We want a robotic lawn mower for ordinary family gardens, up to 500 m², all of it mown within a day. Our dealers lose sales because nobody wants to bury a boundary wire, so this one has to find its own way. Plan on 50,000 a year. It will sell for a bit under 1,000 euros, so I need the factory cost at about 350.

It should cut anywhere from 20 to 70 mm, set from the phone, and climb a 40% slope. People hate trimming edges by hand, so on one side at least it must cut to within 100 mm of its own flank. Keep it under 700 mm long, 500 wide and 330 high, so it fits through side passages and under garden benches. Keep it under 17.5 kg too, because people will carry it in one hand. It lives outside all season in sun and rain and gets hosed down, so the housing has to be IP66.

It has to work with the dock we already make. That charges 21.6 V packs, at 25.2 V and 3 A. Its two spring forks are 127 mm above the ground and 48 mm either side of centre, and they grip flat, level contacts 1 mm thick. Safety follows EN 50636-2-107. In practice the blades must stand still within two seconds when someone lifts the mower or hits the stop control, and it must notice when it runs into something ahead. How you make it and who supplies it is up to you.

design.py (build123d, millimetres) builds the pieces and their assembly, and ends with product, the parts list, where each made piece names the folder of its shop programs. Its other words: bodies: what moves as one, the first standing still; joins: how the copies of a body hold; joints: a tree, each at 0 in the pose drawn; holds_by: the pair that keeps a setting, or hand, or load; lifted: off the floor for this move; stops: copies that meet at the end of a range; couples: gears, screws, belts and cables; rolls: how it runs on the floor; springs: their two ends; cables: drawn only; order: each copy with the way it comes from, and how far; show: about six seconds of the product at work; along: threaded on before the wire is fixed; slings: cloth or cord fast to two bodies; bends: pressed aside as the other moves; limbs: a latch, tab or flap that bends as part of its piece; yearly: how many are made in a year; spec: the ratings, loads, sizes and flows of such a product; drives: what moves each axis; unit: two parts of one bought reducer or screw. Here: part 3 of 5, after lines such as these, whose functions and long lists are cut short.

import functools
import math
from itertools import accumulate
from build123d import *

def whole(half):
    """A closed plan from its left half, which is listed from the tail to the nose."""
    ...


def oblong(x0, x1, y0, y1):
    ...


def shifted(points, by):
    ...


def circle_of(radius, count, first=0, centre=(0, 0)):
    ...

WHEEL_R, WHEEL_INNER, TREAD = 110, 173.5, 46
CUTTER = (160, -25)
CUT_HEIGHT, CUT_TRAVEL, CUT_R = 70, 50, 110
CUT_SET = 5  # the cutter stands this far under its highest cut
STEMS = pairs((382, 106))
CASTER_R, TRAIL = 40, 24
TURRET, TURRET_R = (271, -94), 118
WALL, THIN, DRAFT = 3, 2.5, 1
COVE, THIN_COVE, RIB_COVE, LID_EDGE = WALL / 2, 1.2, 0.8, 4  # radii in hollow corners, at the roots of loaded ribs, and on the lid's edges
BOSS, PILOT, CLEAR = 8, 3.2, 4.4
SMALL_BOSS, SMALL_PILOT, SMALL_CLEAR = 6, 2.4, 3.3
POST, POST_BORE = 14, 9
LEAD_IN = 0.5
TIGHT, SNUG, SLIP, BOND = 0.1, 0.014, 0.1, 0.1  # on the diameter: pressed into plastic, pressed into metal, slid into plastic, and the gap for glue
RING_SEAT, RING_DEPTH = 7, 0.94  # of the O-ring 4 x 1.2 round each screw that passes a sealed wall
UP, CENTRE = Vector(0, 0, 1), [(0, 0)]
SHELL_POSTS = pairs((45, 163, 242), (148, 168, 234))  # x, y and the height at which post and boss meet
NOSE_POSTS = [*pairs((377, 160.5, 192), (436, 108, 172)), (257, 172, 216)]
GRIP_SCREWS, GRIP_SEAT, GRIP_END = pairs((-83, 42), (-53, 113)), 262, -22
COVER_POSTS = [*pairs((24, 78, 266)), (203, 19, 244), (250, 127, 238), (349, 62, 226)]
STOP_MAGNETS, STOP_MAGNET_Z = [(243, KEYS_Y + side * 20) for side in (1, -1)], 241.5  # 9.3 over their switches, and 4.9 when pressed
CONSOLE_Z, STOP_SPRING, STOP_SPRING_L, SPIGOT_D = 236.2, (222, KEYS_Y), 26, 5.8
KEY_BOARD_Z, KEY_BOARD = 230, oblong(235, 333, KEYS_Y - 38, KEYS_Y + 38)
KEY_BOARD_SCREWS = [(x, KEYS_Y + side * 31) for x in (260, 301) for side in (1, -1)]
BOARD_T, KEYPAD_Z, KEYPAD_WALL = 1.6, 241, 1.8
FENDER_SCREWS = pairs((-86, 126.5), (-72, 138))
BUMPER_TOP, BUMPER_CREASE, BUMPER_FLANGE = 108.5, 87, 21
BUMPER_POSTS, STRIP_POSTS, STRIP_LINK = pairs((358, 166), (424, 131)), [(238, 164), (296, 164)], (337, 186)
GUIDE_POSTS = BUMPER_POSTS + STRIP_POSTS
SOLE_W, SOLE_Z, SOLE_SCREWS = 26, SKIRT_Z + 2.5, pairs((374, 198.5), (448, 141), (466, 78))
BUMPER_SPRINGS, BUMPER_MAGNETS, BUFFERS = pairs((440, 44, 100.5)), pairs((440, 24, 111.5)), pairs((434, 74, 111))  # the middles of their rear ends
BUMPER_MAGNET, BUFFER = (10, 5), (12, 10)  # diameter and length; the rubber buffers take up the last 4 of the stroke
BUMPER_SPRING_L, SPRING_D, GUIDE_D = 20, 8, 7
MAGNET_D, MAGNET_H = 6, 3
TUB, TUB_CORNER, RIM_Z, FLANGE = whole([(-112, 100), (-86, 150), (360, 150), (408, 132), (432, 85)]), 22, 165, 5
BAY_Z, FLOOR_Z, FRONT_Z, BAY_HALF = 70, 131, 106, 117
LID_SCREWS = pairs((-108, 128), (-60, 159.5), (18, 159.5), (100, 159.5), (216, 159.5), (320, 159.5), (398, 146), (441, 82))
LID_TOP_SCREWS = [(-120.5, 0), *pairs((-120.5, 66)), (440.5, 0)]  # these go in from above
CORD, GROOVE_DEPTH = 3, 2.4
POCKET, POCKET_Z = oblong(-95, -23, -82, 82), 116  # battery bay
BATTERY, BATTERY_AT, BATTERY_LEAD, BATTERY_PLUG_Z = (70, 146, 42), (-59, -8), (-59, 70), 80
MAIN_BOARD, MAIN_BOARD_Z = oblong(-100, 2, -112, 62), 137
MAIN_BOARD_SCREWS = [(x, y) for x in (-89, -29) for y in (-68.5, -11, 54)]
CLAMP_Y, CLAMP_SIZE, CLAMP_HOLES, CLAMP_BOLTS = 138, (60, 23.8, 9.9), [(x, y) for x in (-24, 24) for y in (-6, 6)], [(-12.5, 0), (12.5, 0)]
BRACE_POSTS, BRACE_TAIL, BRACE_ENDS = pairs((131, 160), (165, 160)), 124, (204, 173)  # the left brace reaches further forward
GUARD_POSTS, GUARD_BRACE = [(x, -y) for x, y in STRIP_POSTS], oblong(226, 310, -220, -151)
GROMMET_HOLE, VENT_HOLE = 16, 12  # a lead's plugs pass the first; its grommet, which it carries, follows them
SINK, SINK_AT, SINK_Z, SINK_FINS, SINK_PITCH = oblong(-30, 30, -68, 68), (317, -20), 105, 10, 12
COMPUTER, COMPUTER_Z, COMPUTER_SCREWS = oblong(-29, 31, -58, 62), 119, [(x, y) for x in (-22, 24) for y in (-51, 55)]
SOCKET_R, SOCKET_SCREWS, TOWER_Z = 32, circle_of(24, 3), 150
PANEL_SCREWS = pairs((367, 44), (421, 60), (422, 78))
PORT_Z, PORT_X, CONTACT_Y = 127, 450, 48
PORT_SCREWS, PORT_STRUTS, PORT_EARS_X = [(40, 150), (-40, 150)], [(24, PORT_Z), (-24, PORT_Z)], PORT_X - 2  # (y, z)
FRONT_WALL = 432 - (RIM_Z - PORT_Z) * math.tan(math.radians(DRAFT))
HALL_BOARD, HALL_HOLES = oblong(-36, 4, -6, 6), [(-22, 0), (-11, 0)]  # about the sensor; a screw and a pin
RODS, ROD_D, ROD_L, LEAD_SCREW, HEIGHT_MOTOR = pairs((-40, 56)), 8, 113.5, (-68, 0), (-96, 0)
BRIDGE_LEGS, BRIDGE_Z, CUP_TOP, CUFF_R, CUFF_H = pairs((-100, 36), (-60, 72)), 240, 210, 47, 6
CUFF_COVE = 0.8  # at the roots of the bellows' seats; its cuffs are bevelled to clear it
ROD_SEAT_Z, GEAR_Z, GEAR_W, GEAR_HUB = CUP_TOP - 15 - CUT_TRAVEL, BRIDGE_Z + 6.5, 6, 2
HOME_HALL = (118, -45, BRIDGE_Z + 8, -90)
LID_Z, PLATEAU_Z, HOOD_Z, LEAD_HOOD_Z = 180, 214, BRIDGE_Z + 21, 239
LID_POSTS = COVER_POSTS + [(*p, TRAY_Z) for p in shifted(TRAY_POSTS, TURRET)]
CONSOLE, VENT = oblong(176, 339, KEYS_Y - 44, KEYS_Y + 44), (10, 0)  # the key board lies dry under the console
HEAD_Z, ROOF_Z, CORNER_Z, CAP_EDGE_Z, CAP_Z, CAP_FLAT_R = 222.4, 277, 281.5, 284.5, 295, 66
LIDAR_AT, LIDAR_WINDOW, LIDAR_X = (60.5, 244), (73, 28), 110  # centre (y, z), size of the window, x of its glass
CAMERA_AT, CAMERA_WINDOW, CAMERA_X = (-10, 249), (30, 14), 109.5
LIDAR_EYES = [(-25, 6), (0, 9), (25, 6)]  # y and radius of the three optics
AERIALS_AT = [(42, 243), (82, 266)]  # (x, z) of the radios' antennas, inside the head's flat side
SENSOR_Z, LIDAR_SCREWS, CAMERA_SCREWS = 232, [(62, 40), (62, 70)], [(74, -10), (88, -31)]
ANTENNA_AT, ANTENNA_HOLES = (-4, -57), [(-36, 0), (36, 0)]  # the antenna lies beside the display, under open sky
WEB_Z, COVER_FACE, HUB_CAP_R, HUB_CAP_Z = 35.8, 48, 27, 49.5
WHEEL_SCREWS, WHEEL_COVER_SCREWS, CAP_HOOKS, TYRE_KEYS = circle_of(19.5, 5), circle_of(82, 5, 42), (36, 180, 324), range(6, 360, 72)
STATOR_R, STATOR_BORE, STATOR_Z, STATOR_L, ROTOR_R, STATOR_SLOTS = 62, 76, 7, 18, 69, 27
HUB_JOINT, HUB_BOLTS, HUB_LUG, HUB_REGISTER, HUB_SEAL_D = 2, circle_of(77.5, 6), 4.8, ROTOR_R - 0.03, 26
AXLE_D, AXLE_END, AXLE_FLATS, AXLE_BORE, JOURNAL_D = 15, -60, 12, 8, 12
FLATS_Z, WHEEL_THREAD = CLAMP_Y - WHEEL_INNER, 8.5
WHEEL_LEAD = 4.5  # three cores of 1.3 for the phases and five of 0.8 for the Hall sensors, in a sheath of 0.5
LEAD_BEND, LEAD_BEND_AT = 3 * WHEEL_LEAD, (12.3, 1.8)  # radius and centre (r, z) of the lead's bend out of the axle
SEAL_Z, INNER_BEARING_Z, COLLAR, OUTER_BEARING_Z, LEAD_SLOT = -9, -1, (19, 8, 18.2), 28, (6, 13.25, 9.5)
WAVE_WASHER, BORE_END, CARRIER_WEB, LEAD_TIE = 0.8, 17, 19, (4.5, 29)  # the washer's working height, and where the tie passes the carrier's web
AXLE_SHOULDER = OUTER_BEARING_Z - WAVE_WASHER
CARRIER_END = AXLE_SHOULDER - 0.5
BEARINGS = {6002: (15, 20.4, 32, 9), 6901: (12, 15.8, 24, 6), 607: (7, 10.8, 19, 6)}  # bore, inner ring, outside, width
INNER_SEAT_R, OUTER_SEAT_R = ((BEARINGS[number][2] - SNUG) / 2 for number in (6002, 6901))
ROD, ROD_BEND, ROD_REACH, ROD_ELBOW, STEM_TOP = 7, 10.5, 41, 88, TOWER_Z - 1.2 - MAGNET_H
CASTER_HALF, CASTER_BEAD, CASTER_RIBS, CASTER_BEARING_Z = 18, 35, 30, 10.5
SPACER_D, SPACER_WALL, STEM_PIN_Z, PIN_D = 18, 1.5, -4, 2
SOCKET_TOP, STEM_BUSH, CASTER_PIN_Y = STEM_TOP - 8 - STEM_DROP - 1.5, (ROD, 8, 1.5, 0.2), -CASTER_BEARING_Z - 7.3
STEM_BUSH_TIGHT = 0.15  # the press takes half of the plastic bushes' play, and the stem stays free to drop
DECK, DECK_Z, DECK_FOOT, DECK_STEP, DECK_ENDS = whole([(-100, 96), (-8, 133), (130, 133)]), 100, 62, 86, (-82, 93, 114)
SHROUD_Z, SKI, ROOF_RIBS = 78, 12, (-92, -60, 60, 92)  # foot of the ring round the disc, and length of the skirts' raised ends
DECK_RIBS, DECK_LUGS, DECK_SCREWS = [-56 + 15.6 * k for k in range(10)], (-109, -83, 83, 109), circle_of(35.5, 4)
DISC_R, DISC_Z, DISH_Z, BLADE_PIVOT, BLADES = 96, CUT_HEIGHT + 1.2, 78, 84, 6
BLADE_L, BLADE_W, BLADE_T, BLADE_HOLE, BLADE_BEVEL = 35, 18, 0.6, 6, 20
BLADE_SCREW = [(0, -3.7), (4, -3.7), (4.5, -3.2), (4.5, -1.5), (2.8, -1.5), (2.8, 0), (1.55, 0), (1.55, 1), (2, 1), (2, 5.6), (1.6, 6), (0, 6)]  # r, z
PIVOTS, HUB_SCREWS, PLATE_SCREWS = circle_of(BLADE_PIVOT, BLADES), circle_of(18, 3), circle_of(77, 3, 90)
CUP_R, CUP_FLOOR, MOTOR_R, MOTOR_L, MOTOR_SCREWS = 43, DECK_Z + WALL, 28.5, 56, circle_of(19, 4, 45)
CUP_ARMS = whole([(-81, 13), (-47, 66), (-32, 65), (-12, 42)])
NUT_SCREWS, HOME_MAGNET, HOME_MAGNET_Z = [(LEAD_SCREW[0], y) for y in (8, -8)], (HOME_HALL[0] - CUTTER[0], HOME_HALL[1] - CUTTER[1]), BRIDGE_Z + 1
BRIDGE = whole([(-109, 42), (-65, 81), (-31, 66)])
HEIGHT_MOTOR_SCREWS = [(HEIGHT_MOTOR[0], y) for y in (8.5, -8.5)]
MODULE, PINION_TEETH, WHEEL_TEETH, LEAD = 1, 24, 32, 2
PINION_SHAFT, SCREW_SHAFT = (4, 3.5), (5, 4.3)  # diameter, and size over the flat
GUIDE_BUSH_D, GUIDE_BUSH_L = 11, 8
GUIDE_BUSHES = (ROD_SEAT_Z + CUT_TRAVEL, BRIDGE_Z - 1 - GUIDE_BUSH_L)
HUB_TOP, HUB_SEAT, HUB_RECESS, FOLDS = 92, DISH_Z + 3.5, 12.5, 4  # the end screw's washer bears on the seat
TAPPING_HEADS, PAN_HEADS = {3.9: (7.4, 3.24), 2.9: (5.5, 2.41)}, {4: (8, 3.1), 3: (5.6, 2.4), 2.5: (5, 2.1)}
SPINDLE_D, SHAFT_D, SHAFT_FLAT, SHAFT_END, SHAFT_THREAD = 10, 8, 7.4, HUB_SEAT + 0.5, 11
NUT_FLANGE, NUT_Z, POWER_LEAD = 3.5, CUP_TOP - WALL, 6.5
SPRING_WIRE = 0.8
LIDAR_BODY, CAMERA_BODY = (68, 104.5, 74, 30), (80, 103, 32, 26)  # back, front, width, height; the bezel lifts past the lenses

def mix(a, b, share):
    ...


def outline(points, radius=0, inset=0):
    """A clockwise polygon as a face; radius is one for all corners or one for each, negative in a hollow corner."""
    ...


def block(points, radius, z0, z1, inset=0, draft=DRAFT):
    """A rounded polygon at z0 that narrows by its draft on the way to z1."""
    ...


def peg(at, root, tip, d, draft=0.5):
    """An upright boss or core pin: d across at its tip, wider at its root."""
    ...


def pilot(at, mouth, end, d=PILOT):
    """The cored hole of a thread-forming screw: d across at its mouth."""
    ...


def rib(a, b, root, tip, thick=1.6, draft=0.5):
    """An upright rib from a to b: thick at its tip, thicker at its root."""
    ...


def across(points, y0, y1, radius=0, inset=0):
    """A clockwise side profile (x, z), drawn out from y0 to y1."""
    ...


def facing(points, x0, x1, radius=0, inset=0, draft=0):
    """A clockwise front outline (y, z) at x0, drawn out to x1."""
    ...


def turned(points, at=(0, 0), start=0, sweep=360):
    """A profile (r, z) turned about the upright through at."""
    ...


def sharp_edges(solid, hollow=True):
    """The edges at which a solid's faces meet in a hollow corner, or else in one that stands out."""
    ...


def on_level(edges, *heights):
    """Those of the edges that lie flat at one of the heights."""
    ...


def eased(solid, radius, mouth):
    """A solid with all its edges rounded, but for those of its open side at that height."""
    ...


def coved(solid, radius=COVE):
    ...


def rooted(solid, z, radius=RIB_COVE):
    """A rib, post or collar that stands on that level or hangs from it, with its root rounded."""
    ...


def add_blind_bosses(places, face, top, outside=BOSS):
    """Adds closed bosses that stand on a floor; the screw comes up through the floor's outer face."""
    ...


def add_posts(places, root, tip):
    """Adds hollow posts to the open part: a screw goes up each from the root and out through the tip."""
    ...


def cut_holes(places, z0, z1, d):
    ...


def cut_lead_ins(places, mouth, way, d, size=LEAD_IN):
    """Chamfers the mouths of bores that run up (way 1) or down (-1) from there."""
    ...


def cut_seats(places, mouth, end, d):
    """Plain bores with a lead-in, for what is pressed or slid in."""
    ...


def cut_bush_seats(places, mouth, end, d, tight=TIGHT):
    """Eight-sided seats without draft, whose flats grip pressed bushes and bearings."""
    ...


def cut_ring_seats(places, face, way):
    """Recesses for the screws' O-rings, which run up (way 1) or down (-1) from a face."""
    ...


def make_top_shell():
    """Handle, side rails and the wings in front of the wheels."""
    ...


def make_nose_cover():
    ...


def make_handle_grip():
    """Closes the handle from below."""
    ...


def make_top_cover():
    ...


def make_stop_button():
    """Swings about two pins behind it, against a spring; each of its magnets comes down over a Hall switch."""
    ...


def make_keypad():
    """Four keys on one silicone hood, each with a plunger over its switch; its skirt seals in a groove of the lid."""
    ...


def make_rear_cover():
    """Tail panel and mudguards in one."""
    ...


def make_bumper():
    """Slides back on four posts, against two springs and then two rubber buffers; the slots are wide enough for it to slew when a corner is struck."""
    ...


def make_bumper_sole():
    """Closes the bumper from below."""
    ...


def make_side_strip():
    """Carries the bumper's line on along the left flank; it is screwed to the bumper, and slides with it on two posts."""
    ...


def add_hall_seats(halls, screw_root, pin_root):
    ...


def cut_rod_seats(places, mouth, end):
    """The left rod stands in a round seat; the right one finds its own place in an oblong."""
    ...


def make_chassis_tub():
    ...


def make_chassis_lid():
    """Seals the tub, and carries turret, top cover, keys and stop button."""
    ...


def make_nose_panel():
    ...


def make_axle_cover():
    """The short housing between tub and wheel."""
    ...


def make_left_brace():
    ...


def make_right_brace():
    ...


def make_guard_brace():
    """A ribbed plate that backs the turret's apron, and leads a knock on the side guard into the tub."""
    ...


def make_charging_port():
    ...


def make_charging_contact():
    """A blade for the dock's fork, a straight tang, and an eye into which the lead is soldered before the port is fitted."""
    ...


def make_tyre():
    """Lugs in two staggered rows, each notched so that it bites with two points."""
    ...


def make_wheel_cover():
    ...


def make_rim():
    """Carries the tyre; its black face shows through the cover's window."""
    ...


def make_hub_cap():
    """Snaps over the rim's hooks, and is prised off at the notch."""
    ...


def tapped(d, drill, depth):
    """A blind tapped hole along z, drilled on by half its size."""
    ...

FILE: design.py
def make_hub_shell(stock=0):
    """Outer rotor housing; stock stays on the casting where the lathe cuts."""
    ledge, wall, seat = STATOR_Z + STATOR_L + 1, 31, OUTER_BEARING_Z
    draft = 0.6 * bool(stock)
    with BuildPart() as part:
        with BuildSketch(Plane.XZ):
            Polygon((0, WEB_Z + 1.8), (12.9, WEB_Z + 1.8), (13, WEB_Z - 0.2), (15.5, WEB_Z - 2.3), (69.5, WEB_Z - 2.3), (72.4, wall), (73.5, HUB_JOINT - stock), (ROTOR_R - stock, HUB_JOINT - stock), (ROTOR_R - stock - draft, ledge - stock),
                    (ROTOR_R - 3, ledge - stock), (ROTOR_R - 3.3, wall), (15.6, wall), (15.3, seat), (OUTER_SEAT_R - stock, seat), (OUTER_SEAT_R - stock - draft / 2, seat + 6 - stock), (10, seat + 6 - stock), (9.9, seat + 7.5), (0, seat + 7.5), align=None)
        revolve(axis=Axis.Z)
        add([peg(p, WEB_Z - 3, WEB_Z, 8.4, 2) for p in WHEEL_SCREWS] + [peg(p, wall + 1, 23.5, 7.6, 2) for p in WHEEL_SCREWS])
        add([peg(p, HUB_JOINT - stock, HUB_JOINT + 9, 2 * HUB_LUG - 0.6, 2) for p in HUB_BOLTS])
        add([rib(mix((0, 0), p, 0.93), p, HUB_JOINT - stock, HUB_JOINT + 9, 7, 2) for p in HUB_BOLTS])
        add([rib(*circle_of(23, 1, turn), *circle_of(68, 1, turn), WEB_Z - 3, WEB_Z, 2, 3) for turn in range(0, 360, 72)])
        if not stock:
            cut_lead_ins(CENTRE, HUB_JOINT, 1, 2 * ROTOR_R)
            cut_lead_ins(CENTRE, seat, 1, 2 * OUTER_SEAT_R)
            add([Pos(*p, WEB_Z) * Rot(180, 0, 0) * tapped(4, 3.3, WHEEL_THREAD) for p in WHEEL_SCREWS], mode=Mode.SUBTRACT)
            cut_holes(HUB_BOLTS, HUB_JOINT, HUB_JOINT + 9, 3)
    return part.part


def make_hub_cover(stock=0):
    """Closes the hub; it holds the inner bearing and the lip seal."""
    back, top, draft = HUB_JOINT - 3, INNER_BEARING_Z + 9, 0.4 * bool(stock)
    face, register, seal = HUB_JOINT + stock, HUB_REGISTER + stock, HUB_SEAL_D / 2
    with BuildPart() as part:
        with BuildSketch(Plane.XZ):
            Polygon((seal - stock, SEAL_Z), (16.3, SEAL_Z), (16.6, back - 1), (17.6, back), (73.8, back), (74, face), (72.1, face), (72.1, HUB_JOINT - 1.15), (70, HUB_JOINT - 1.15), (70, face),
                    (register, face), (register, HUB_JOINT + 2.5), (register - 0.5, HUB_JOINT + 3), (66, HUB_JOINT + 3), (65.8, HUB_JOINT), (20.3, HUB_JOINT), (19.3, HUB_JOINT + 1), (19, top),
                    (INNER_SEAT_R - stock, top), (INNER_SEAT_R - stock - draft, INNER_BEARING_Z + stock), (seal - stock - draft, INNER_BEARING_Z + stock), align=None)
        revolve(axis=Axis.Z)
        add([peg(p, face, back, 2 * HUB_LUG - 0.2, 2) for p in HUB_BOLTS])
        cut_lead_ins(CENTRE, SEAL_Z, 1, HUB_SEAL_D, 0.8)
        if not stock:
            cut_lead_ins(CENTRE, top, -1, 2 * INNER_SEAT_R)
            add([turned([(0, back), (3.4, back), (1.7, back + 1.7), (1.7, HUB_JOINT), (0, HUB_JOINT)], p) for p in HUB_BOLTS], mode=Mode.SUBTRACT)
    return part.part


def make_stator_carrier(stock=0):
    rim, top, foot, draft = STATOR_BORE / 2 - 0.03, STATOR_Z + STATOR_L, COLLAR[2], 0.5 * bool(stock)
    with BuildPart() as part:
        with BuildSketch(Plane.XZ):
            Polygon((AXLE_D / 2 - stock - draft, foot), (11.7, foot), (12, CARRIER_WEB), (34.9, CARRIER_WEB), (35.3, STATOR_Z), (rim + stock, STATOR_Z), (rim + stock + draft, top - stock), (40.5, top - stock), (40.4, top + 2.5),
                    (35.3, top + 2.5), (35, CARRIER_WEB + WALL), (12, CARRIER_WEB + WALL), (11.7, CARRIER_END), (AXLE_D / 2 - stock, CARRIER_END), align=None)
        revolve(axis=Axis.Z)
        windows = [(p, 14) for p in circle_of(24, 5, 54)] + [((side * LEAD_TIE[0], LEAD_TIE[1]), 4) for side in (1, -1)]  # the lead lies on a spoke, and is tied through the small ones
        add([peg(p, CARRIER_WEB + WALL, CARRIER_WEB, d, 3) for p, d in windows], mode=Mode.SUBTRACT)
        if not stock:
            cut_lead_ins(CENTRE, foot, 1, AXLE_D)
            chamfer(part.faces().sort_by(Axis.Z)[0].outer_wire().edges(), LEAD_IN)
    return part.part


def axle_profile():
    """Radii along the axle, from the inner end to the outer; the seat beyond the collar is knurled for the stator carrier."""
    seat, collar, journal = AXLE_D / 2, COLLAR[0] / 2, JOURNAL_D / 2
    return [(seat - 1, AXLE_END), (seat, AXLE_END + 1.5), (seat, COLLAR[1]), (collar, COLLAR[1]), (collar, COLLAR[2]), (seat + 0.015, COLLAR[2]), (seat + 0.015, CARRIER_END), (seat - 0.485, AXLE_SHOULDER),
            (journal, AXLE_SHOULDER), (journal, OUTER_BEARING_Z + 5.5), (journal - 0.5, OUTER_BEARING_Z + 6)]


def make_axle():
    wide, middle, long = LEAD_SLOT
    with BuildPart() as part:
        with BuildSketch(Plane.XZ):
            Polygon((AXLE_BORE / 2, AXLE_END), *axle_profile(), (0, OUTER_BEARING_Z + 6), (0, BORE_END + 1.46), (AXLE_BORE / 2, BORE_END), align=None)
        revolve(axis=Axis.Z)
        with Locations([(0, side * (AXLE_FLATS / 2 + 2), FLATS_Z) for side in (1, -1)]):
            Box(20, 4, CLAMP_SIZE[1] + 0.2, mode=Mode.SUBTRACT)
        with BuildSketch(Plane.XZ):
            with Locations((0, middle)):
                SlotOverall(long, wide, rotation=90)
        extrude(amount=-12, mode=Mode.SUBTRACT)
    return part.part


def make_axle_clamp():
    """Two of these, bolted to each other, squeeze the axle's flats; z = 0 is the back."""
    long, wide, high = CLAMP_SIZE
    with BuildPart() as part:
        with BuildSketch():
            RectangleRounded(long, wide, 3)
            with Locations(CLAMP_HOLES):
                Circle(2.25, mode=Mode.SUBTRACT)
            with Locations(CLAMP_BOLTS):
                Circle(2.75, mode=Mode.SUBTRACT)
        extrude(amount=high)
        with Locations((0, 0, 10 - AXLE_FLATS / 2)):
            Box(AXLE_D + 0.2, wide + 2, high, align=(Align.CENTER, Align.CENTER, Align.MIN), mode=Mode.SUBTRACT)
    return part.part


def caster_path():
    return [(0, 0, STEM_TOP), (0, 0, ROD_ELBOW), (0, -ROD_REACH, ROD_ELBOW), (-TRAIL, -ROD_REACH, CASTER_R), (-TRAIL, CASTER_BEARING_Z + 6, CASTER_R)]


def stem_pin_hole(d, reach=14):
    """The way of the pin that holds the cap; z = 0 is the stem's end."""
    return Solid.make_cylinder(d / 2, reach, Plane((-7, 0, STEM_PIN_Z), z_dir=(1, 0, 0)))


def make_caster_rod():
    """Stem and axle in one; the wheel floats between a cross pin and the washer on the end."""
    with BuildPart() as part:
        with BuildLine():
            FilletPolyline(*caster_path(), radius=ROD_BEND)
        with BuildSketch(Plane.XY.offset(STEM_TOP)):
            Circle(ROD / 2)
        sweep()
        add(Plane(caster_path()[-1], z_dir=(0, -1, 0)) * tapped(3, 2.5, 8), mode=Mode.SUBTRACT)
        cut_holes([(-TRAIL, CASTER_PIN_Y)], CASTER_R - ROD, CASTER_R + ROD, PIN_D)
        add(Pos(0, 0, STEM_TOP) * stem_pin_hole(PIN_D), mode=Mode.SUBTRACT)
    return part.part


def make_caster_half():
    """Half a caster wheel; two are welded tongue in rebate round the bearings and their spacer."""
    side, seat = CASTER_HALF, CASTER_BEARING_Z
    with BuildPart() as part:
        with BuildSketch(Plane.XZ):
            Polygon((7, seat + 6), (7.1, side + 3.5), (8.6, side + 3.5), (8.8, side + 1.5), (15.3, side + 1.5), (15.6, side + 5), (17.4, side + 5), (17.8, side + 1.5), (26, side + 1.5), (27.5, side + 2.3), (33.5, side + 2),
                    (CASTER_BEAD + 1.6, side + 1), (CASTER_BEAD + 1.6, side), (CASTER_BEAD, side), (CASTER_BEAD - 0.2, 0), (CASTER_BEAD - 2.6, 0), (CASTER_BEAD - 2.9, side - 1), (12.2, side - 1), (12, seat - 2),
                    (7, seat - 2), align=None)
        revolve(axis=Axis.Z)
        fillet(on_level(sharp_edges(part.part), side - 1), THIN_COVE)
        cut_bush_seats(CENTRE, seat - 2, seat + 6, BEARINGS[607][2])
        add(turned([(CASTER_BEAD - 2.6, 0), (CASTER_BEAD - 1.5, 0), (CASTER_BEAD - 1.5, -1.5), (CASTER_BEAD - 2.6, -1.5)], start=3, sweep=174))
        add(turned([(CASTER_BEAD - 4, -1), (CASTER_BEAD - 1.45, -1), (CASTER_BEAD - 1.45, 1.6), (CASTER_BEAD - 4, 1.6)], start=182, sweep=176), mode=Mode.SUBTRACT)
    return part.part


def make_caster_spacer():
    """Keeps the bearings' outer rings against their shoulders."""
    return tube(SPACER_D - 2 * SPACER_WALL, SPACER_D, 2 * CASTER_BEARING_Z)


def make_caster_tyre():
    """Moulded under size; the wheel's halves stretch it as they close."""
    bore = 0.978 * CASTER_BEAD
    with BuildPart() as part:
        with BuildSketch(Plane.XZ):
            with BuildLine():
                crown = ThreePointArc((CASTER_R - 3, -CASTER_HALF), (CASTER_R, 0), (CASTER_R - 3, CASTER_HALF))
                Polyline(crown @ 1, (bore, CASTER_HALF), (bore - 0.2, 0), (bore, -CASTER_HALF), crown @ 0)
            make_face()
        revolve(axis=Axis.Z)
        with PolarLocations(CASTER_R, CASTER_RIBS, 6):
            Box(3.2, 1.8, 2 * CASTER_HALF, mode=Mode.SUBTRACT)
    return part.part


def make_caster_socket():
    flange, bush = FRONT_Z - WALL, ROD + 2 * STEM_BUSH[2]
    with BuildPart() as part:
        with BuildSketch(Plane.XZ):
            Polygon((3.9, flange), (SOCKET_R - 0.1, flange), (SOCKET_R, FRONT_Z), (13.4, FRONT_Z), (13.3, FRONT_Z + 4), (11.4, FRONT_Z + 4), (11.3, FRONT_Z), (7.7, FRONT_Z), (7.4, SOCKET_TOP), (4.4, SOCKET_TOP), align=None)
        revolve(axis=Axis.Z)
        add([rib(*circle_of(6.5, 1, turn), *circle_of(12.6, 1, turn), FRONT_Z - 1, SOCKET_TOP - 6) for turn in (60, 180, 300)])
        cut_holes(SOCKET_SCREWS, flange, FRONT_Z, CLEAR)
        cut_bush_seats(CENTRE, flange, flange + 7, bush, STEM_BUSH_TIGHT)
        cut_bush_seats(CENTRE, SOCKET_TOP, SOCKET_TOP - 7, bush, STEM_BUSH_TIGHT)
    return part.part


def make_stem_cap():
    """Holds the magnet on the stem, bears the nose's weight, and stops the stem's drop; z = 0 is the stem's end."""
    bore, top = (ROD + SLIP) / 2, TOWER_Z - STEM_TOP
    with BuildPart() as part:
        with BuildSketch(Plane.XZ):
            Polygon((0, top), (4.5, top), (5.8, top - 1.5), (6, -8), (ROD / 2 + 0.4, -8), (bore, -6.5),
                    (bore, 0), (MAGNET_D / 2 + 0.1, 0), (MAGNET_D / 2 + 0.03, MAGNET_H), (0, MAGNET_H), align=None)
        revolve(axis=Axis.Z)
        add(stem_pin_hole(PIN_D + SLIP), mode=Mode.SUBTRACT)
    return part.part


def deck_body(depth=0):
    """Roof and side walls, with the lower step in front and the ring round the disc."""
    walls = block(DECK, 10, DECK_FOOT, DECK_Z - depth, depth, 4)
    step = across([(DECK_ENDS[1] + 1.5, DECK_STEP), (DECK_ENDS[1], 120), (160, 120), (160, DECK_STEP)], -150, 150, inset=-depth)
    return walls - step + peg((0, 0), DECK_STEP - 2 * WALL, DECK_Z - depth, 2 * (DISC_R + 7 - depth), DRAFT)


def deck_span(inset=0, draft=DRAFT):
    return block(oblong(DECK_ENDS[0], DECK_ENDS[2], -150, 150), 0, DECK_FOOT, DECK_Z, inset, draft)


def under_skis(rise=0):
    """All that lies under the skirts' feet, whose ends are turned up."""
    rear, front, foot = DECK_ENDS[0] + SKI, DECK_ENDS[2] - SKI, DECK_FOOT + rise
    return across([(rear - 50, 40), (rear - 50, foot + 20), (rear, foot), (front, foot), (front + 50, foot + 20), (front + 50, 40)], -170, 170)


def deck_lug(y, z1, inset=0, draft=2):
    """A drop-shaped lug under the front step."""
    return Pos(0, y) * block(whole([(92, 5), (100.5, 5), (104, 2.4), (122, 1.7)]), [4.2, 3, -3, 1.2, 1.2, -3, 3, 4.2], DECK_STEP, z1, inset, draft)


def deck_shroud():
    """The ring round the disc, with the strip of roof that it hangs from."""
    roof, inner, outer = DECK_Z - WALL, DISC_R + 4, DISC_R + 6.6
    hoop = coved(turned([(inner - 1.3, roof + 1), (inner - 1.3, roof), (inner, roof), (inner + 0.3, SHROUD_Z), (outer - 0.3, SHROUD_Z), (outer, roof), (outer + 1.3, roof), (outer + 1.3, roof + 1)],
                        start=25.5, sweep=309), THIN_COVE)
    return hoop & block(oblong(DECK_ENDS[0] + 0.7, 150, -150, 150), 0, DECK_Z, DECK_FOOT)


def make_deck():
    with BuildPart() as part:
        add(coved(deck_body()))
        add(block(DECK, 10, DECK_FOOT, DECK_FOOT + 10, -7) & under_skis(WALL))
        ribs = [rib((x, side * 100), (x, side * 145), DECK_FOOT + 1, DECK_Z - 4) for x in DECK_RIBS for side in (1, -1)]
        add(Compound(ribs) & block(DECK, 10, DECK_FOOT, DECK_Z, -6.5, 10))
        add([eased(deck_body(WALL), COVE, DECK_FOOT), under_skis()], mode=Mode.SUBTRACT)
        add(deck_shroud())
        add([peg(p, DECK_Z - 1, DECK_Z - WALL, 9) for p in DECK_SCREWS])
        cut_holes([(0, 0)], DECK_Z - 4, DECK_Z, 54)
        cut_holes(DECK_SCREWS, DECK_Z - 4, DECK_Z, CLEAR)
        add(deck_span(), mode=Mode.INTERSECT)
        add([rib((DECK_ENDS[0] + 4, y), (DECK_ENDS[1] - 4, y), DECK_Z - 1, DECK_Z + 8, 2) for y in ROOF_RIBS])
        fillet(on_level(sharp_edges(part.part), DECK_Z), COVE / 2)
        add([deck_lug(y, DECK_STEP - 12) for y in DECK_LUGS])
        add([pilot((97, y), DECK_STEP - 12, DECK_STEP - WALL, 4.5) for y in DECK_LUGS], mode=Mode.SUBTRACT)
    return part.part


def make_motor_cup():
    """Holds the blade motor and rides on the two rods; two webs join each rod's tube to a collar on the cup's rear."""
    arm, collar = CUP_TOP - WALL, BRIDGE_Z - 4
    with BuildPart() as part:
        with BuildSketch(Plane.XZ):
            Polygon((11, DECK_Z - 7), (13.4, DECK_Z - 7), (13.6, DECK_Z), (CUP_R - 1, DECK_Z), (CUP_R, arm), (CUFF_R - 2.1, arm), (CUFF_R - 2, arm - CUFF_H), (CUFF_R, arm - CUFF_H), (CUFF_R, arm), (CUFF_R + 1.5, arm),
                    (CUFF_R + 1.4, CUP_TOP), (CUP_R - THIN, CUP_TOP), (CUP_R - 1 - THIN, CUP_FLOOR), (12.6, CUP_FLOOR), (12.55, CUP_FLOOR - 2.2), (9, CUP_FLOOR - 2.2), (9, DECK_Z - 0.5), (11, DECK_Z - 0.5), align=None)
        revolve(axis=Axis.Z)
        fillet(on_level(sharp_edges(part.part), DECK_Z, CUP_FLOOR), THIN_COVE)
        fillet(on_level(sharp_edges(part.part), arm), CUFF_COVE)
        with BuildSketch(Plane.XY.offset(arm)):
            add(outline(CUP_ARMS, [6, 8, 6, 0, 0, 6, 8, 6]))
            Circle(CUP_R, mode=Mode.SUBTRACT)
        extrude(amount=WALL)
        add([peg(p, arm + 1, BRIDGE_Z - 1, 15) for p in RODS] + [peg(p, arm + 1, ROD_SEAT_Z + CUT_TRAVEL, 15) for p in RODS])
        fillet(on_level(sharp_edges(part.part), CUP_TOP), RIB_COVE)
        add(rooted(peg((0, 0), CUP_TOP, collar, 2 * CUP_R + 0.4), CUP_TOP) & block(oblong(-60, -19.5, -60, 60), 0, arm, collar))
        add([rooted(rib((x, y), (u, math.copysign(v, y)), CUP_TOP, collar, 2), CUP_TOP) for x, y in RODS for u, v in ((-22.5, 35), (-39.5, 12))])
        add(peg((0, 0), collar + 1, CUP_TOP, 2 * (CUP_R - THIN) + 0.6), mode=Mode.SUBTRACT)
        add([rib(p, screw, arm + 1, CUP_TOP + 5, 2) for p, screw in zip(RODS, NUT_SCREWS)] + [peg(HOME_MAGNET, arm + 1, HOME_MAGNET_Z + MAGNET_H, 9)])
        add([peg(p, arm + 1, CUP_TOP + 6.5, SMALL_BOSS) for p in NUT_SCREWS])
        add([pilot(p, arm, CUP_TOP + 7, SMALL_PILOT) for p in NUT_SCREWS], mode=Mode.SUBTRACT)
        add([peg(p, z, arm, ROD_D + 0.8) for p in RODS for z in GUIDE_BUSHES], mode=Mode.SUBTRACT)
        cut_bush_seats(RODS, GUIDE_BUSHES[0], GUIDE_BUSHES[0] + GUIDE_BUSH_L, GUIDE_BUSH_D)
        cut_bush_seats(RODS, GUIDE_BUSHES[1] + GUIDE_BUSH_L, GUIDE_BUSHES[1], GUIDE_BUSH_D)
        cut_lead_ins(CENTRE, DECK_Z - 7, 1, 22)
        cut_lead_ins(CENTRE, CUP_FLOOR, -1, 25.2)
        cut_holes([LEAD_SCREW], arm, BRIDGE_Z, 10.4)
        cut_holes([HOME_MAGNET], HOME_MAGNET_Z, HOME_MAGNET_Z + MAGNET_H, MAGNET_D + BOND)
        add(peg(HOME_MAGNET, HOME_MAGNET_Z + 1, CUP_TOP, 4.6), mode=Mode.SUBTRACT)
        add_blind_bosses(DECK_SCREWS, DECK_Z, DECK_Z + 16, 9)
        cut_holes(MOTOR_SCREWS, DECK_Z, CUP_FLOOR, 4.5)
        cut_ring_seats(MOTOR_SCREWS, CUP_FLOOR, -1)
    return part.part


def bellows_line():
    """The inner face of the bellows (r, z), from the lower cuff up."""
    low, high = FLOOR_Z + WALL, CUP_TOP - WALL - CUT_SET
    first, last = low + CUFF_H + 0.5, high - CUFF_H - 0.5
    folds = [(CUFF_R + 7.5 * (k % 2), mix(first, last, k / (2 * FOLDS))) for k in range(2 * FOLDS + 1)]
    return [(CUFF_R, low), *folds, (CUFF_R, high)]


def make_bellows():
    with BuildPart() as part:
        with BuildSketch(Plane.XZ):
            Polygon(*bellows_line(), *[(r + 1.3, z) for r, z in reversed(bellows_line())], align=None)
        revolve(axis=Axis.Z)
        chamfer([part.faces().sort_by(Axis.Z)[end].inner_wires()[0].edge() for end in (0, -1)], CUFF_COVE)
    return part.part


def make_bridge():
    """Ties the rods' upper ends, and carries the lead screw and the height motor."""
    top = BRIDGE_Z + WALL
    with BuildPart() as part:
        add(block(BRIDGE, 9, top, BRIDGE_Z))
        add([peg(p, top, BRIDGE_Z, POST + 6, DRAFT) for p in BRIDGE_LEGS])
        add_posts(BRIDGE_LEGS, top, FLOOR_Z + WALL + 14)
        fillet(on_level(sharp_edges(part.part), BRIDGE_Z), COVE)
        add([peg(p, BRIDGE_Z + 1, top + 8, 13) for p in RODS] + [peg(p, BRIDGE_Z + 1, BRIDGE_Z - 1, 13) for p in RODS])
        cut_rod_seats(RODS, BRIDGE_Z - 1, top + 6)
        add([rib((-98, side * 27), (-45.4, side * 54.8), top - 1, top + 8, 2) for side in (1, -1)])
        fillet(on_level(sharp_edges(part.part), top), RIB_COVE)
        cut_seats([LEAD_SCREW], BRIDGE_Z, top, 7 + SLIP)
        cut_seats([HEIGHT_MOTOR], BRIDGE_Z, top, 12.2)
        cut_holes(HEIGHT_MOTOR_SCREWS, BRIDGE_Z, top, 2.8)
        cut_holes([HOME_MAGNET], BRIDGE_Z, top, 12)
        add_hall_seats([(*HOME_MAGNET, *HOME_HALL[2:])], top - 1, top - 1)
    return part.part


def make_guide_rod():
    with BuildPart() as part:
        Cylinder(ROD_D / 2, ROD_L, align=(Align.CENTER, Align.CENTER, Align.MIN))
        chamfer(part.edges().filter_by(GeomType.CIRCLE), 0.5)
    return part.part


def spur_gear(teeth, shaft):
    """A moulded involute gear, pushed onto a shaft with a flat."""
    pitch = MODULE * teeth / 2
    base, root, tip = pitch * math.cos(math.radians(20)), pitch - 1.25 * MODULE, pitch + MODULE

    def flank(radius, side, turn):
        pressure = math.acos(min(base / radius, 1))
        half = (math.pi / 2 - 0.1) / teeth + 0.0149 - (math.tan(pressure) - pressure)
        return radius * math.cos(turn + side * half), radius * math.sin(turn + side * half)
    with BuildPart() as part:
        with BuildSketch():
            with BuildLine():
                for k in range(teeth):
                    turn, after = (2 * math.pi * n / teeth for n in (k, k + 1))
                    for side in (-1, 1):
                        ThreePointArc(*[flank(r, side, turn) for r in (pitch - 0.7, pitch + 0.15, tip)])
                    Line(flank(tip, -1, turn), flank(tip, 1, turn))
                    Polyline(flank(pitch - 0.7, 1, turn), flank(root, 1, turn), flank(root, -1, after), flank(pitch - 0.7, -1, after))
            make_face()
        extrude(amount=GEAR_W)
        add(peg((0, 0), 1, -GEAR_HUB, 9))
        extrude(shaft_with_flat(*[size - 0.06 for size in shaft]), GEAR_W, both=True, mode=Mode.SUBTRACT)
        add(turned([(4.5, GEAR_W), (root - 1.8, GEAR_W), (root - 2, 2.5), (4.7, 2.5)]), mode=Mode.SUBTRACT)
    return part.part


def shaft_with_flat(d, over_flat):
    with BuildSketch() as section:
        Circle(d / 2)
        with Locations((over_flat, 0)):
            Rectangle(d, d, mode=Mode.SUBTRACT)
    return section.face()


def make_pinion():
    return spur_gear(PINION_TEETH, PINION_SHAFT)


def make_screw_gear():
    return spur_gear(WHEEL_TEETH, SCREW_SHAFT)


def make_disc_hub(cast=False):
    """Keyed by the shaft's flat, and drawn against its shoulder by the end screw."""
    face = DISH_Z + WALL
    with BuildPart() as part:
        with BuildSketch(Plane.XZ):
            Polygon((3.25, HUB_TOP), (3, HUB_SEAT), (HUB_RECESS / 2, HUB_SEAT), (HUB_RECESS / 2 + 0.1, DISH_Z + 1), (7.8, DISH_Z + 1), (7.9, face), (23.5, face), (23.3, face + 5), (9.4, face + 5), (9, HUB_TOP), align=None)
        revolve(axis=Axis.Z)
        if not cast:
            extrude(shaft_with_flat(SHAFT_D, SHAFT_FLAT).translate((0, 0, HUB_SEAT)), HUB_TOP - HUB_SEAT, mode=Mode.SUBTRACT)
            cut_holes(HUB_SCREWS, face, face + 5, 4)
    return part.part


def disc_line(rise):
    """The disc's section (r, z) at rise above its lower face."""
    return [(0, DISH_Z - 4 + rise), (11 - rise, DISH_Z - 4 + rise), (11.2 - rise, DISH_Z + rise), (36 + rise / 5, DISH_Z + rise), (52 + rise / 5, DISC_Z + rise)]


def make_cutting_disc():
    with BuildPart() as part:
        with BuildSketch(Plane.XZ):
            Polygon(*disc_line(0), (DISC_R - 0.1, DISC_Z), (DISC_R, DISC_Z + 5.5), (DISC_R - 2, DISC_Z + 5.5), (DISC_R - 2.2, DISC_Z + WALL), *disc_line(WALL)[::-1], align=None)
        revolve(axis=Axis.Z)
        add([rib(*circle_of(26, 1, turn), *circle_of(DISC_R - 1.5, 1, turn), DISC_Z, DISH_Z + WALL + 1) & turned([*disc_line(1.5), (DISC_R, DISC_Z + 1.5), (DISC_R, DISC_Z + 4.5), (40, DISH_Z + 4), (0, DISH_Z + 4)])
             for turn in range(0, 360, 360 // BLADES)])
        inserts = PIVOTS + PLATE_SCREWS  # the plate comes off at each change of blades
        add([peg(p, DISC_Z + 1, DISC_Z + 9.5, 10) for p in inserts])
        cut_holes(inserts, DISC_Z, DISC_Z + 7.5, 5)
        cut_lead_ins(inserts, DISC_Z, 1, 5, 0.3)
        cut_holes(HUB_SCREWS, DISH_Z, DISH_Z + WALL, 4.5)
    return part.part


def plate_line(rise):
    """The anti-clogging plate's section (r, z) at rise above its lower face."""
    return [(44, 67.5 + rise), (52, 63.5 + rise), (88, 64 + rise), (DISC_R, 66.2 + rise)]


def make_anti_clogging_plate():
    """Shields the blade screws, so that grass cannot wind round them."""
    with BuildPart() as part:
        with BuildSketch(Plane.XZ):
            Polygon(*plate_line(0), *plate_line(THIN)[::-1], align=None)
        revolve(axis=Axis.Z)
        add(turned([(80, 63), (81, 64.4), (82.5, 64.4), (83.5, 63)]), mode=Mode.SUBTRACT)
        add([peg(p, 65, DISC_Z, 12.5) for p in PLATE_SCREWS])
        add([peg(p, 60, DISC_Z - THIN, 8.4) for p in PLATE_SCREWS], mode=Mode.SUBTRACT)
        cut_holes(PLATE_SCREWS, 60, DISC_Z, CLEAR)
    return part.part


def make_blade():
    """About its pivot; both long edges are ground."""
    tip, land = CUT_R - BLADE_PIVOT - 0.3, BLADE_T / math.tan(math.radians(BLADE_BEVEL))
    with BuildPart() as part:
        with BuildSketch(Plane.YZ.offset(tip)):
            Polygon((-BLADE_W / 2, 0), (BLADE_W / 2, 0), (BLADE_W / 2 - land, BLADE_T), (land - BLADE_W / 2, BLADE_T), align=None)
        extrude(amount=-BLADE_L)
        Hole(BLADE_HOLE / 2)
    return part.part


def make_blade_screw():
    """Shoulder screw M4 with a slotted head; z = 0 is its shoulder."""
    with BuildPart() as part:
        with BuildSketch(Plane.XZ):
            Polygon(*BLADE_SCREW, align=None)
        revolve(axis=Axis.Z)
        with Locations((0, 0, BLADE_SCREW[0][1])):
            Box(12, 1.2, 2.2, mode=Mode.SUBTRACT)
    return part.part


def lathed(*points):
    """A part turned from its section (r, z)."""
    with BuildPart() as part:
        with BuildSketch(Plane.XZ):
            Polygon(*points, align=None)
        revolve(axis=Axis.Z)
    return part.part


def tube(bore, outside, length):
    return lathed((bore / 2, 0), (outside / 2, 0), (outside / 2, length), (bore / 2, length))


def make_bumper_spring():
    return tube(SPRING_D - 2 * SPRING_WIRE, SPRING_D, BUMPER_SPRING_L)


def make_stop_spring():
    return tube(SPRING_D - 2 * SPRING_WIRE, SPRING_D, STOP_SPRING_L)


def bare_board(plan, holes):
    with BuildPart() as part:
        with BuildSketch():
            add(outline(plan, 3))
            with Locations(holes):
                Circle(1.6, mode=Mode.SUBTRACT)
        extrude(amount=BOARD_T)
    return part.part


def make_main_board():
    return bare_board(MAIN_BOARD, MAIN_BOARD_SCREWS)


def make_computer_board():
    return bare_board(COMPUTER, COMPUTER_SCREWS)


def make_key_board():
    return bare_board(KEY_BOARD, KEY_BOARD_SCREWS)


def make_hall_board():
    return bare_board(HALL_BOARD, HALL_HOLES)


def make_bump_board():
    return bare_board(HALL_BOARD, HALL_HOLES)


def pan_screw(d, length, head, tip):
    """A pan head screw with a cross recess; tip is the radius and the length of its point."""
    wide, high = head
    with BuildPart() as part:
        add(lathed((0, -length), (tip[0], -length), (d / 2, tip[1] - length), (d / 2, 0), (wide / 2, 0), (wide / 2, high / 2), (wide / 3.1, high), (0, high)))
        with Locations((0, 0, high)):
            Box(d, d / 5, high, mode=Mode.SUBTRACT)
            Box(d / 5, d, high, mode=Mode.SUBTRACT)
    return part.part


def make_tapping_screw(d, length):
    return pan_screw(d, length, TAPPING_HEADS[d], (d / 10, 0.8 * d))


def make_machine_screw(d, length):
    return pan_screw(d, length, PAN_HEADS[d], (0.385 * d, 0.12 * d))


def make_hub_bolt():
    with BuildPart() as part:
        add(lathed((0, -10), (1.2, -10), (1.5, -9.7), (1.5, -1.86), (3.36, 0), (0, 0)))
        with BuildSketch():
            RegularPolygon(1, 6, major_radius=False)
        extrude(amount=-1.3, mode=Mode.SUBTRACT)
    return part.part


def make_clamp_bolt():
    with BuildPart() as part:
        add(lathed((0, -30), (1.9, -30), (2.5, -29.4), (2.5, 0), (4.25, 0), (4.25, 4.5), (3.85, 5), (0, 5)))
        with BuildSketch(Plane.XY.offset(5)):
            RegularPolygon(2, 6, major_radius=False)
        extrude(amount=-2.75, mode=Mode.SUBTRACT)
    return part.part


def make_lock_nut():
    with BuildPart() as part:
        with BuildSketch():
            RegularPolygon(4, 6, major_radius=False)
            Circle(2.5, mode=Mode.SUBTRACT)
        extrude(amount=4.7)
        add(tube(5, 7.5, 6.2))
    return part.part


def make_insert():
    return lathed((2, -6), (2.5, -6), (2.5, 0), (2, 0))


def make_pin(d, length):
    return lathed((0, 0), (d / 2, 0), (d / 2, length), (0, length))


def make_inner_ring(number):
    bore, ring_d, _, width = BEARINGS[number]
    return tube(bore, ring_d, width)


def make_outer_ring(number):
    _, ring_d, outside, width = BEARINGS[number]
    return tube(ring_d + 0.1, outside, width)


def make_flanged_bush(bore, length, wall, play=0.04):
    """The flange lies on z = 0, and the body goes down."""
    r, end = bore / 2, wall - length
    return lathed((r + play / 2, end), (r + wall - 0.3, end), (r + wall, end + 0.8), (r + wall, 0), (r + 3, 0), (r + 3, wall), (r + play / 2, wall))


def make_shaft_seal(shaft, outside):
    r, rim = shaft / 2, outside / 2
    return lathed((rim - 0.4, 0), (rim, 0.7), (rim, 6.3), (rim - 0.4, 7), (rim - 1.4, 7), (rim - 1.5, 2), (r + 2, 2), (r + 2.5, 6), (r + 1.6, 6.6), (r, 5), (r + 1.4, 2), (r + 1.5, 0))


def make_o_ring(bore, cord):
    with BuildPart() as part:
        Torus((bore + cord) / 2, cord / 2)
    return part.part


def make_sealing_cord(plan, cord):
    path = plan.outer_wire()
    with BuildPart() as part:
        with BuildSketch(Plane(path @ 0, z_dir=path % 0)):
            Circle(cord / 2)
        sweep(path=path)
    return part.part


def make_grommet():
    """The wall lies between z = 0 and -WALL; the bore is drawn as the lead stretches it."""
    r, bore = GROMMET_HOLE / 2, POWER_LEAD / 2
    return lathed((bore, 2), (bore + 1.2, 2), (bore + 1.4, -WALL - 1.2), (r - 2.2, -WALL - 1.2), (r - 2, 2), (r + 1.2, 2), (r + 2, 1.2), (r + 2, 0), (r + 0.45, 0), (r + 0.45, -WALL),
                  (r + 0.8, -WALL), (r + 0.8, -WALL - 0.6), (r - 1.5, -WALL - 3), (bore, -WALL - 3))


def make_lead_sleeve():
    """Guards a wheel's lead where it bends through the axle's slot."""
    with BuildPart() as part:
        with BuildSketch():
            with Locations((0, -LEAD_BEND)):
                Circle(WHEEL_LEAD / 2 + 0.5)
                Circle(WHEEL_LEAD / 2, mode=Mode.SUBTRACT)
        revolve(axis=Axis((0, 0, 0), (-1, 0, 0)), revolution_arc=90)
    return part.part


def make_lead_tie():
    """Drawn tight round a wheel's lead and a spoke of the stator carrier."""
    loop = oblong(-LEAD_TIE[0] - 0.5, LEAD_TIE[0] + 0.5, CARRIER_WEB - WHEEL_LEAD - 1, CARRIER_WEB + WALL + 1)
    with BuildPart() as part:
        add(across(loop, -1.25, 1.25, [4, 1.8, 1.8, 4]))
        add(across(oblong(-2.2, 2.2, loop[0][1] - 3, loop[0][1] + 0.5), -2.2, 2.2))
        add(across(loop, -3, 3, [4, 1.8, 1.8, 4], 1), mode=Mode.SUBTRACT)
    return part.part


def make_battery_plug():
    """z = 0 is the pack's end; the nose goes down into its socket."""
    with BuildPart() as part:
        add([make_slab(18, 12, 8, 2), make_slab(15, 6, 6, 1).translate((0, 0, -6))])
    return part.part


def make_battery():
    with BuildPart() as part:
        add(make_slab(*BATTERY, 6))
        add(Location((0, BATTERY[1] / 2, BATTERY_PLUG_Z - BAY_Z), (90, 0, 0)) * make_slab(15, 6, 6.2, 1), mode=Mode.SUBTRACT)
    return part.part


def make_vent():
    r = VENT_HOLE / 2
    return lathed((0, 4), (r + 2, 4), (r + 2.5, 0), (r, 0), (r, -WALL), (r + 0.4, -WALL), (r - 0.4, -WALL - 2.5), (r - 1.2, -WALL - 2.5), (r - 1.2, 2), (0, 2))


def make_cable_tie():
    """Drawn tight, a fifth into the bellows' cuff."""
    inside = 2 * (CUFF_R + 1.05)
    with BuildPart() as part:
        add(tube(inside, inside + 2.6, 6))
        with Locations((inside / 2 + 3, 0, 3)):
            Box(5.6, 8, 6)
    return part.part

def make_stator():
    """The stack of laminations, with its teeth outward."""
    with BuildPart() as part:
        with BuildSketch():
            Circle(STATOR_R)
            Circle(STATOR_BORE / 2, mode=Mode.SUBTRACT)
            with PolarLocations(STATOR_R, STATOR_SLOTS):
                Rectangle(5, 2.4, mode=Mode.SUBTRACT)
        extrude(amount=STATOR_L)
    return part.part


def make_winding():
    """The coil ends on one face of the stack."""
    with BuildPart() as part:
        add(tube(2 * 43, 2 * (STATOR_R - 3), 1))
        with BuildSketch():
            with PolarLocations(STATOR_R - 11, STATOR_SLOTS, 180 / STATOR_SLOTS):
                RectangleRounded(15, 9, 2)
        extrude(amount=4)
    return part.part


def make_rotor():
    """A steel ring with its magnets."""
    return tube(2 * STATOR_R + 1, 2 * ROTOR_R - 0.06, STATOR_L + 2)


def make_blade_motor():
    with BuildPart() as part:
        bore = SPINDLE_D / 2 + 0.1
        add(lathed((bore, -2), (12.5, -2), (12.5, 0), (MOTOR_R - 1, 0), (MOTOR_R, 1), (MOTOR_R, MOTOR_L - 2), (MOTOR_R - 2, MOTOR_L), (0, MOTOR_L), (0, 20), (bore, 20)))
        cut_holes(MOTOR_SCREWS, 0, 7, 4)
    return part.part


def make_blade_shaft():
    """z = 0 is the motor's face; the end is stepped down, flattened and tapped."""
    end, shoulder = SHAFT_END - CUP_FLOOR, HUB_TOP - CUP_FLOOR
    with BuildPart() as part:
        add(lathed((0, shoulder), (SPINDLE_D / 2 - 0.3, shoulder), (SPINDLE_D / 2, shoulder + 0.8), (SPINDLE_D / 2, 19.9), (0, 19.9)))
        extrude(shaft_with_flat(SHAFT_D - 0.04, SHAFT_FLAT - 0.04).translate((0, 0, end)), shoulder - end)
        cut_holes(CENTRE, end, end + SHAFT_THREAD, 4)
    return part.part


def make_height_motor():
    with BuildPart() as part:
        add(lathed((2.1, 2), (6, 2), (6, 0), (11, 0), (11, -21.7), (10.6, -22), (10.95, -22.3), (10.95, -53.7), (9.9, -53.7), (9.9, -62), (0, -62), (0, -4), (2.1, -4)))
        cut_holes(circle_of(HEIGHT_MOTOR_SCREWS[0][1], 4), -4, 0, 2.5)
    return part.part


def make_height_shaft():
    flat = GEAR_Z - GEAR_HUB - BRIDGE_Z
    with BuildPart() as part:
        add(make_pin(PINION_SHAFT[0], 4 + flat).translate((0, 0, -4)))
        extrude(shaft_with_flat(*PINION_SHAFT).translate((0, 0, flat)), GEAR_HUB + GEAR_W)
    return part.part


def make_lead_screw():
    """It has 0.6 of end float between the flanges of its bushes."""
    low, flat = FLOOR_Z + WALL + 8, GEAR_Z - GEAR_HUB
    with BuildPart() as part:
        add(lathed((0, low - 6), (2.1, low - 6), (2.5, low - 5.6), (2.5, low), (4, low), (4, BRIDGE_Z - 1.6), (2.5, BRIDGE_Z - 1.6), (2.5, flat), (0, flat)))
        extrude(shaft_with_flat(*SCREW_SHAFT).translate((0, 0, flat)), GEAR_HUB + GEAR_W)
    return part.part


def make_lead_nut():
    with BuildPart() as part:
        add(lathed((4.05, -13.5), (5.1, -13.5), (5.1, -NUT_FLANGE), (11, -NUT_FLANGE), (11, 0), (5.1, 0), (5.1, 1.5), (4.05, 1.5)))
        cut_holes(circle_of(NUT_SCREWS[0][1], 4), -NUT_FLANGE, 0, 3.5)
    return part.part


def make_slab(long, wide, high, radius=0):
    with BuildPart() as part:
        add(block(oblong(-long / 2, long / 2, -wide / 2, wide / 2), radius, 0, high, draft=0))
    return part.part


def sensor_case(body, at, foot, screws):
    back, front, wide, high = body
    with BuildPart() as part:
        add(facing(shifted(oblong(-wide / 2, wide / 2, -high / 2, high / 2), at), back, front, 2))
        add(block(foot, 3, SENSOR_Z, SENSOR_Z + 4.5, draft=0))
        cut_holes(screws, SENSOR_Z, SENSOR_Z + 5, SMALL_CLEAR)
    return part.part


def make_lidar():
    return sensor_case(LIDAR_BODY, LIDAR_AT, oblong(57, 74, 34, 76), LIDAR_SCREWS)


def make_camera():
    return sensor_case(CAMERA_BODY, CAMERA_AT, oblong(69, 94, -36, 0), CAMERA_SCREWS)


def make_lens(radius, length):
    with BuildPart() as part:
        with BuildSketch(Plane.XZ):
            with BuildLine():
                Polyline((0, length), (0, 0), (radius, 0), (radius, length - 0.5), (radius - 1.5, length - 0.5), (radius - 1.5, length - 1.2))
                TangentArc((0, length), (radius - 1.5, length - 1.2), tangent=(1, 0))
            make_face()
        revolve(axis=Axis.Z)
    return part.part


def make_antenna():
    with BuildPart() as part:
        add(bare_board(oblong(-41, 41, -28, 28), ANTENNA_HOLES))
        add([make_slab(45, 45, BOARD_T + 6, 3), make_slab(36, 36, BOARD_T + 10, 3)])
    return part.part


def make_speaker():
    """z = 0 is the back of its rim."""
    return lathed((0, -3.9), (6.75, -3.9), (6.75, -2), (11.4, -2), (11.7, 0), (14, 0), (14, 1.1), (12, 1.1), (4.9, -0.7), (0, 0.4))


def at(point, z=0, turn=0):
    return Location((*point[:2], z), (0, 0, turn))


def under(point, z):
    """The place of a part that is turned over, such as a screw that goes in upward."""
    return Location((*point[:2], z), (180, 0, 0))


def ahead(x, y, z):
    """The place of a part whose z runs forward."""
    return Plane.YZ.shift_origin((0, y, z)).offset(x).location


TOWER, HOIST, DISC, COOLER = at(TURRET), at(CUTTER), at(CUTTER, -CUT_SET), at(SINK_AT)
SIDES = (1, -1)  # left, right
WHEELS = [Location((0, side * WHEEL_INNER, WHEEL_R), (-90 * side, 0, 0)) for side in SIDES]
CASTERS = [Location((x - TRAIL, y, CASTER_R), (-90, 0, 0)) for x, y in STEMS]
CASTER_SIDES = [caster * Rot(turn, 0, 0) for caster in CASTERS for turn in (0, 180)]
GROMMETS = [ahead(FRONT_WALL, 0, PORT_Z), under(BATTERY_LEAD, POCKET_Z)]
AERIALS = [Location((x, TURRET_R - WALL - (z - HEAD_Z) * math.tan(math.radians(0.5)), z), (90.5, 0, 0)) for x, z in AERIALS_AT]
BATTERY_END = (BATTERY_AT[0], BATTERY_AT[1] + BATTERY[1] / 2)

if __name__ == "__main__":
    screw_13, screw_16, screw_32 = (make_tapping_screw(3.9, length) for length in (13, 16, 32))
    screw_9, screw_small_13 = (make_tapping_screw(2.9, length) for length in (9.5, 13))
    screw_m4x8, screw_m4x10, screw_m3x6, screw_m3x8, screw_m3x10, screw_m2 = (make_machine_screw(*size) for size in ((4, 8), (4, 10), (3, 6), (3, 8), (3, 10), (2.5, 6)))
    clamp_bolt, lock_nut, axle_ring, wave_washer, lead_tie = make_clamp_bolt(), make_lock_nut(), make_o_ring(AXLE_D, 2), tube(JOURNAL_D + 0.2, 15.5, WAVE_WASHER), make_lead_tie()
    bumper_magnet, buffer = make_pin(*BUMPER_MAGNET), make_pin(*BUFFER)
    washer_m3, washer_m4, magnet, rain_pin = tube(3.2, 9, 0.8), tube(4.3, 12, 1), make_pin(MAGNET_D, MAGNET_H), make_pin(3, 10)
    axle, axle_clamp, axle_cover, stator_carrier, hub_shell, hub_cover = make_axle(), make_axle_clamp(), make_axle_cover(), make_stator_carrier(), make_hub_shell(), make_hub_cover()
    stator, winding, rotor, hub_bolt, hub_seal, hub_o_ring = make_stator(), make_winding(), make_rotor(), make_hub_bolt(), make_shaft_seal(AXLE_D, HUB_SEAL_D), make_o_ring(140.5, 1.5)
    inner_6002, outer_6002, inner_6901, outer_6901, inner_607, outer_607 = (make(number) for number in BEARINGS for make in (make_inner_ring, make_outer_ring))
    rim, tyre, wheel_cover, hub_cap = make_rim(), make_tyre(), make_wheel_cover(), make_hub_cap()
    caster_socket, caster_rod, caster_half, caster_tyre, stem_cap, stem_bush = make_caster_socket(), make_caster_rod(), make_caster_half(), make_caster_tyre(), make_stem_cap(), make_flanged_bush(*STEM_BUSH)
    guide_rod, guide_bush, screw_bush, cable_tie = make_guide_rod(), tube(ROD_D + 0.06, GUIDE_BUSH_D, GUIDE_BUSH_L), make_flanged_bush(5, 5, 1), make_cable_tie()
    screw_ring, axle_bung, lead_sleeve, caster_spacer, spring_pin = make_o_ring(4, 1.2), tube(WHEEL_LEAD, AXLE_BORE + 0.5, 8), make_lead_sleeve(), make_caster_spacer(), tube(1.2, PIN_D, 10)
    blade, blade_screw, insert = make_blade(), make_blade_screw(), make_insert()
    bumper_spring, hall_board, bump_board, contact, grommet, side_lens = make_bumper_spring(), make_hall_board(), make_bump_board(), make_charging_contact(), make_grommet(), make_lens(LIDAR_EYES[0][1], 2)
    assembly = Compound(children=[
        Location() * make_chassis_tub(),  # Chassis tub-1
        Location() * make_chassis_lid(),  # Chassis lid-1
        Pos(0, 0, RIM_Z - GROOVE_DEPTH + CORD / 2) * make_sealing_cord(outline(TUB, TUB_CORNER, -0.4), CORD),  # Lid seal-1
        *[under(p, RIM_Z - WALL) * screw_16 for p in LID_SCREWS],  # Lid screw
        *[at(p, RIM_Z + WALL) * screw_16 for p in LID_TOP_SCREWS],  # Lid top screw
        *[place * grommet for place in GROMMETS],  # Grommet
        at(VENT, PLATEAU_Z) * make_vent(),  # Vent-1
        *[at(p, p[2] - RING_DEPTH / 2) * screw_ring for p in LID_POSTS],  # Post O-ring
        Location() * make_top_shell(),  # Top shell-1
        *[under(p, p[2] - WALL) * screw_13 for p in SHELL_POSTS],  # Shell screw
        Location() * make_handle_grip(),  # Handle grip-1
        *[under(p, GRIP_SEAT - WALL) * screw_13 for p in GRIP_SCREWS],  # Grip screw
        Location() * make_nose_cover(),  # Nose cover-1
        *[under(p, p[2] - WALL) * screw_13 for p in NOSE_POSTS],  # Nose screw
        Location() * make_top_cover(),  # Top cover-1
        *[under(p, p[2] - WALL) * screw_13 for p in COVER_POSTS],  # Cover screw
        Location() * make_rear_cover(),  # Rear cover-1
        *[under(p, FLOOR_Z - WALL) * screw_16 for p in FENDER_SCREWS],  # Rear screw
        Location() * make_stop_button(),  # Stop button-1
        at(STOP_SPRING, CONSOLE_Z) * make_stop_spring(),  # Stop spring-1
        *[at(p, STOP_MAGNET_Z) * magnet for p in STOP_MAGNETS],  # Stop magnet
        Location() * make_keypad(),  # Keypad-1
        Pos(0, 0, KEY_BOARD_Z) * make_key_board(),  # Key board-1
        *[under(p, KEY_BOARD_Z) * screw_9 for p in KEY_BOARD_SCREWS],  # Key board screw
        Location() * make_bumper(),  # Bumper-1
        *[ahead(*p) * bumper_spring for p in BUMPER_SPRINGS],  # Bumper spring
        *[ahead(*p) * bumper_magnet for p in BUMPER_MAGNETS],  # Bumper magnet
        *[ahead(*p) * buffer for p in BUFFERS],  # Bumper buffer
        *[under(p, BUMPER_TOP - WALL) * washer_m4 for p in GUIDE_POSTS],  # Bumper washer
        *[under(p, BUMPER_TOP - WALL - 1) * screw_16 for p in GUIDE_POSTS],  # Bumper screw
        Location() * make_bumper_sole(),  # Bumper sole-1
        *[under(p, SOLE_Z) * screw_9 for p in SOLE_SCREWS],  # Sole screw
        Location() * make_left_brace(),  # Left brace-1
        Location() * make_right_brace(),  # Right brace-1
        Location() * make_guard_brace(),  # Guard brace-1
        *[under(p, BUMPER_TOP - WALL) * screw_16 for p in BRACE_POSTS + GUARD_POSTS],  # Brace screw
        Location() * make_side_strip(),  # Side strip-1
        under(STRIP_LINK, BUMPER_TOP - 2 * WALL) * screw_9,  # Strip screw-1
        Location() * make_nose_panel(),  # Nose panel-1
        *[under(p, FRONT_Z - WALL) * screw_16 for p in PANEL_SCREWS],  # Panel screw
        Location() * make_charging_port(),  # Charging port-1
        *[Pos(PORT_X, side * CONTACT_Y, PORT_Z - 0.5) * contact for side in SIDES],  # Charging contact
        *[ahead(PORT_EARS_X + WALL, *p) * screw_16 for p in PORT_SCREWS],  # Port screw
        at(BATTERY_AT, BAY_Z) * make_battery(),  # Battery-1
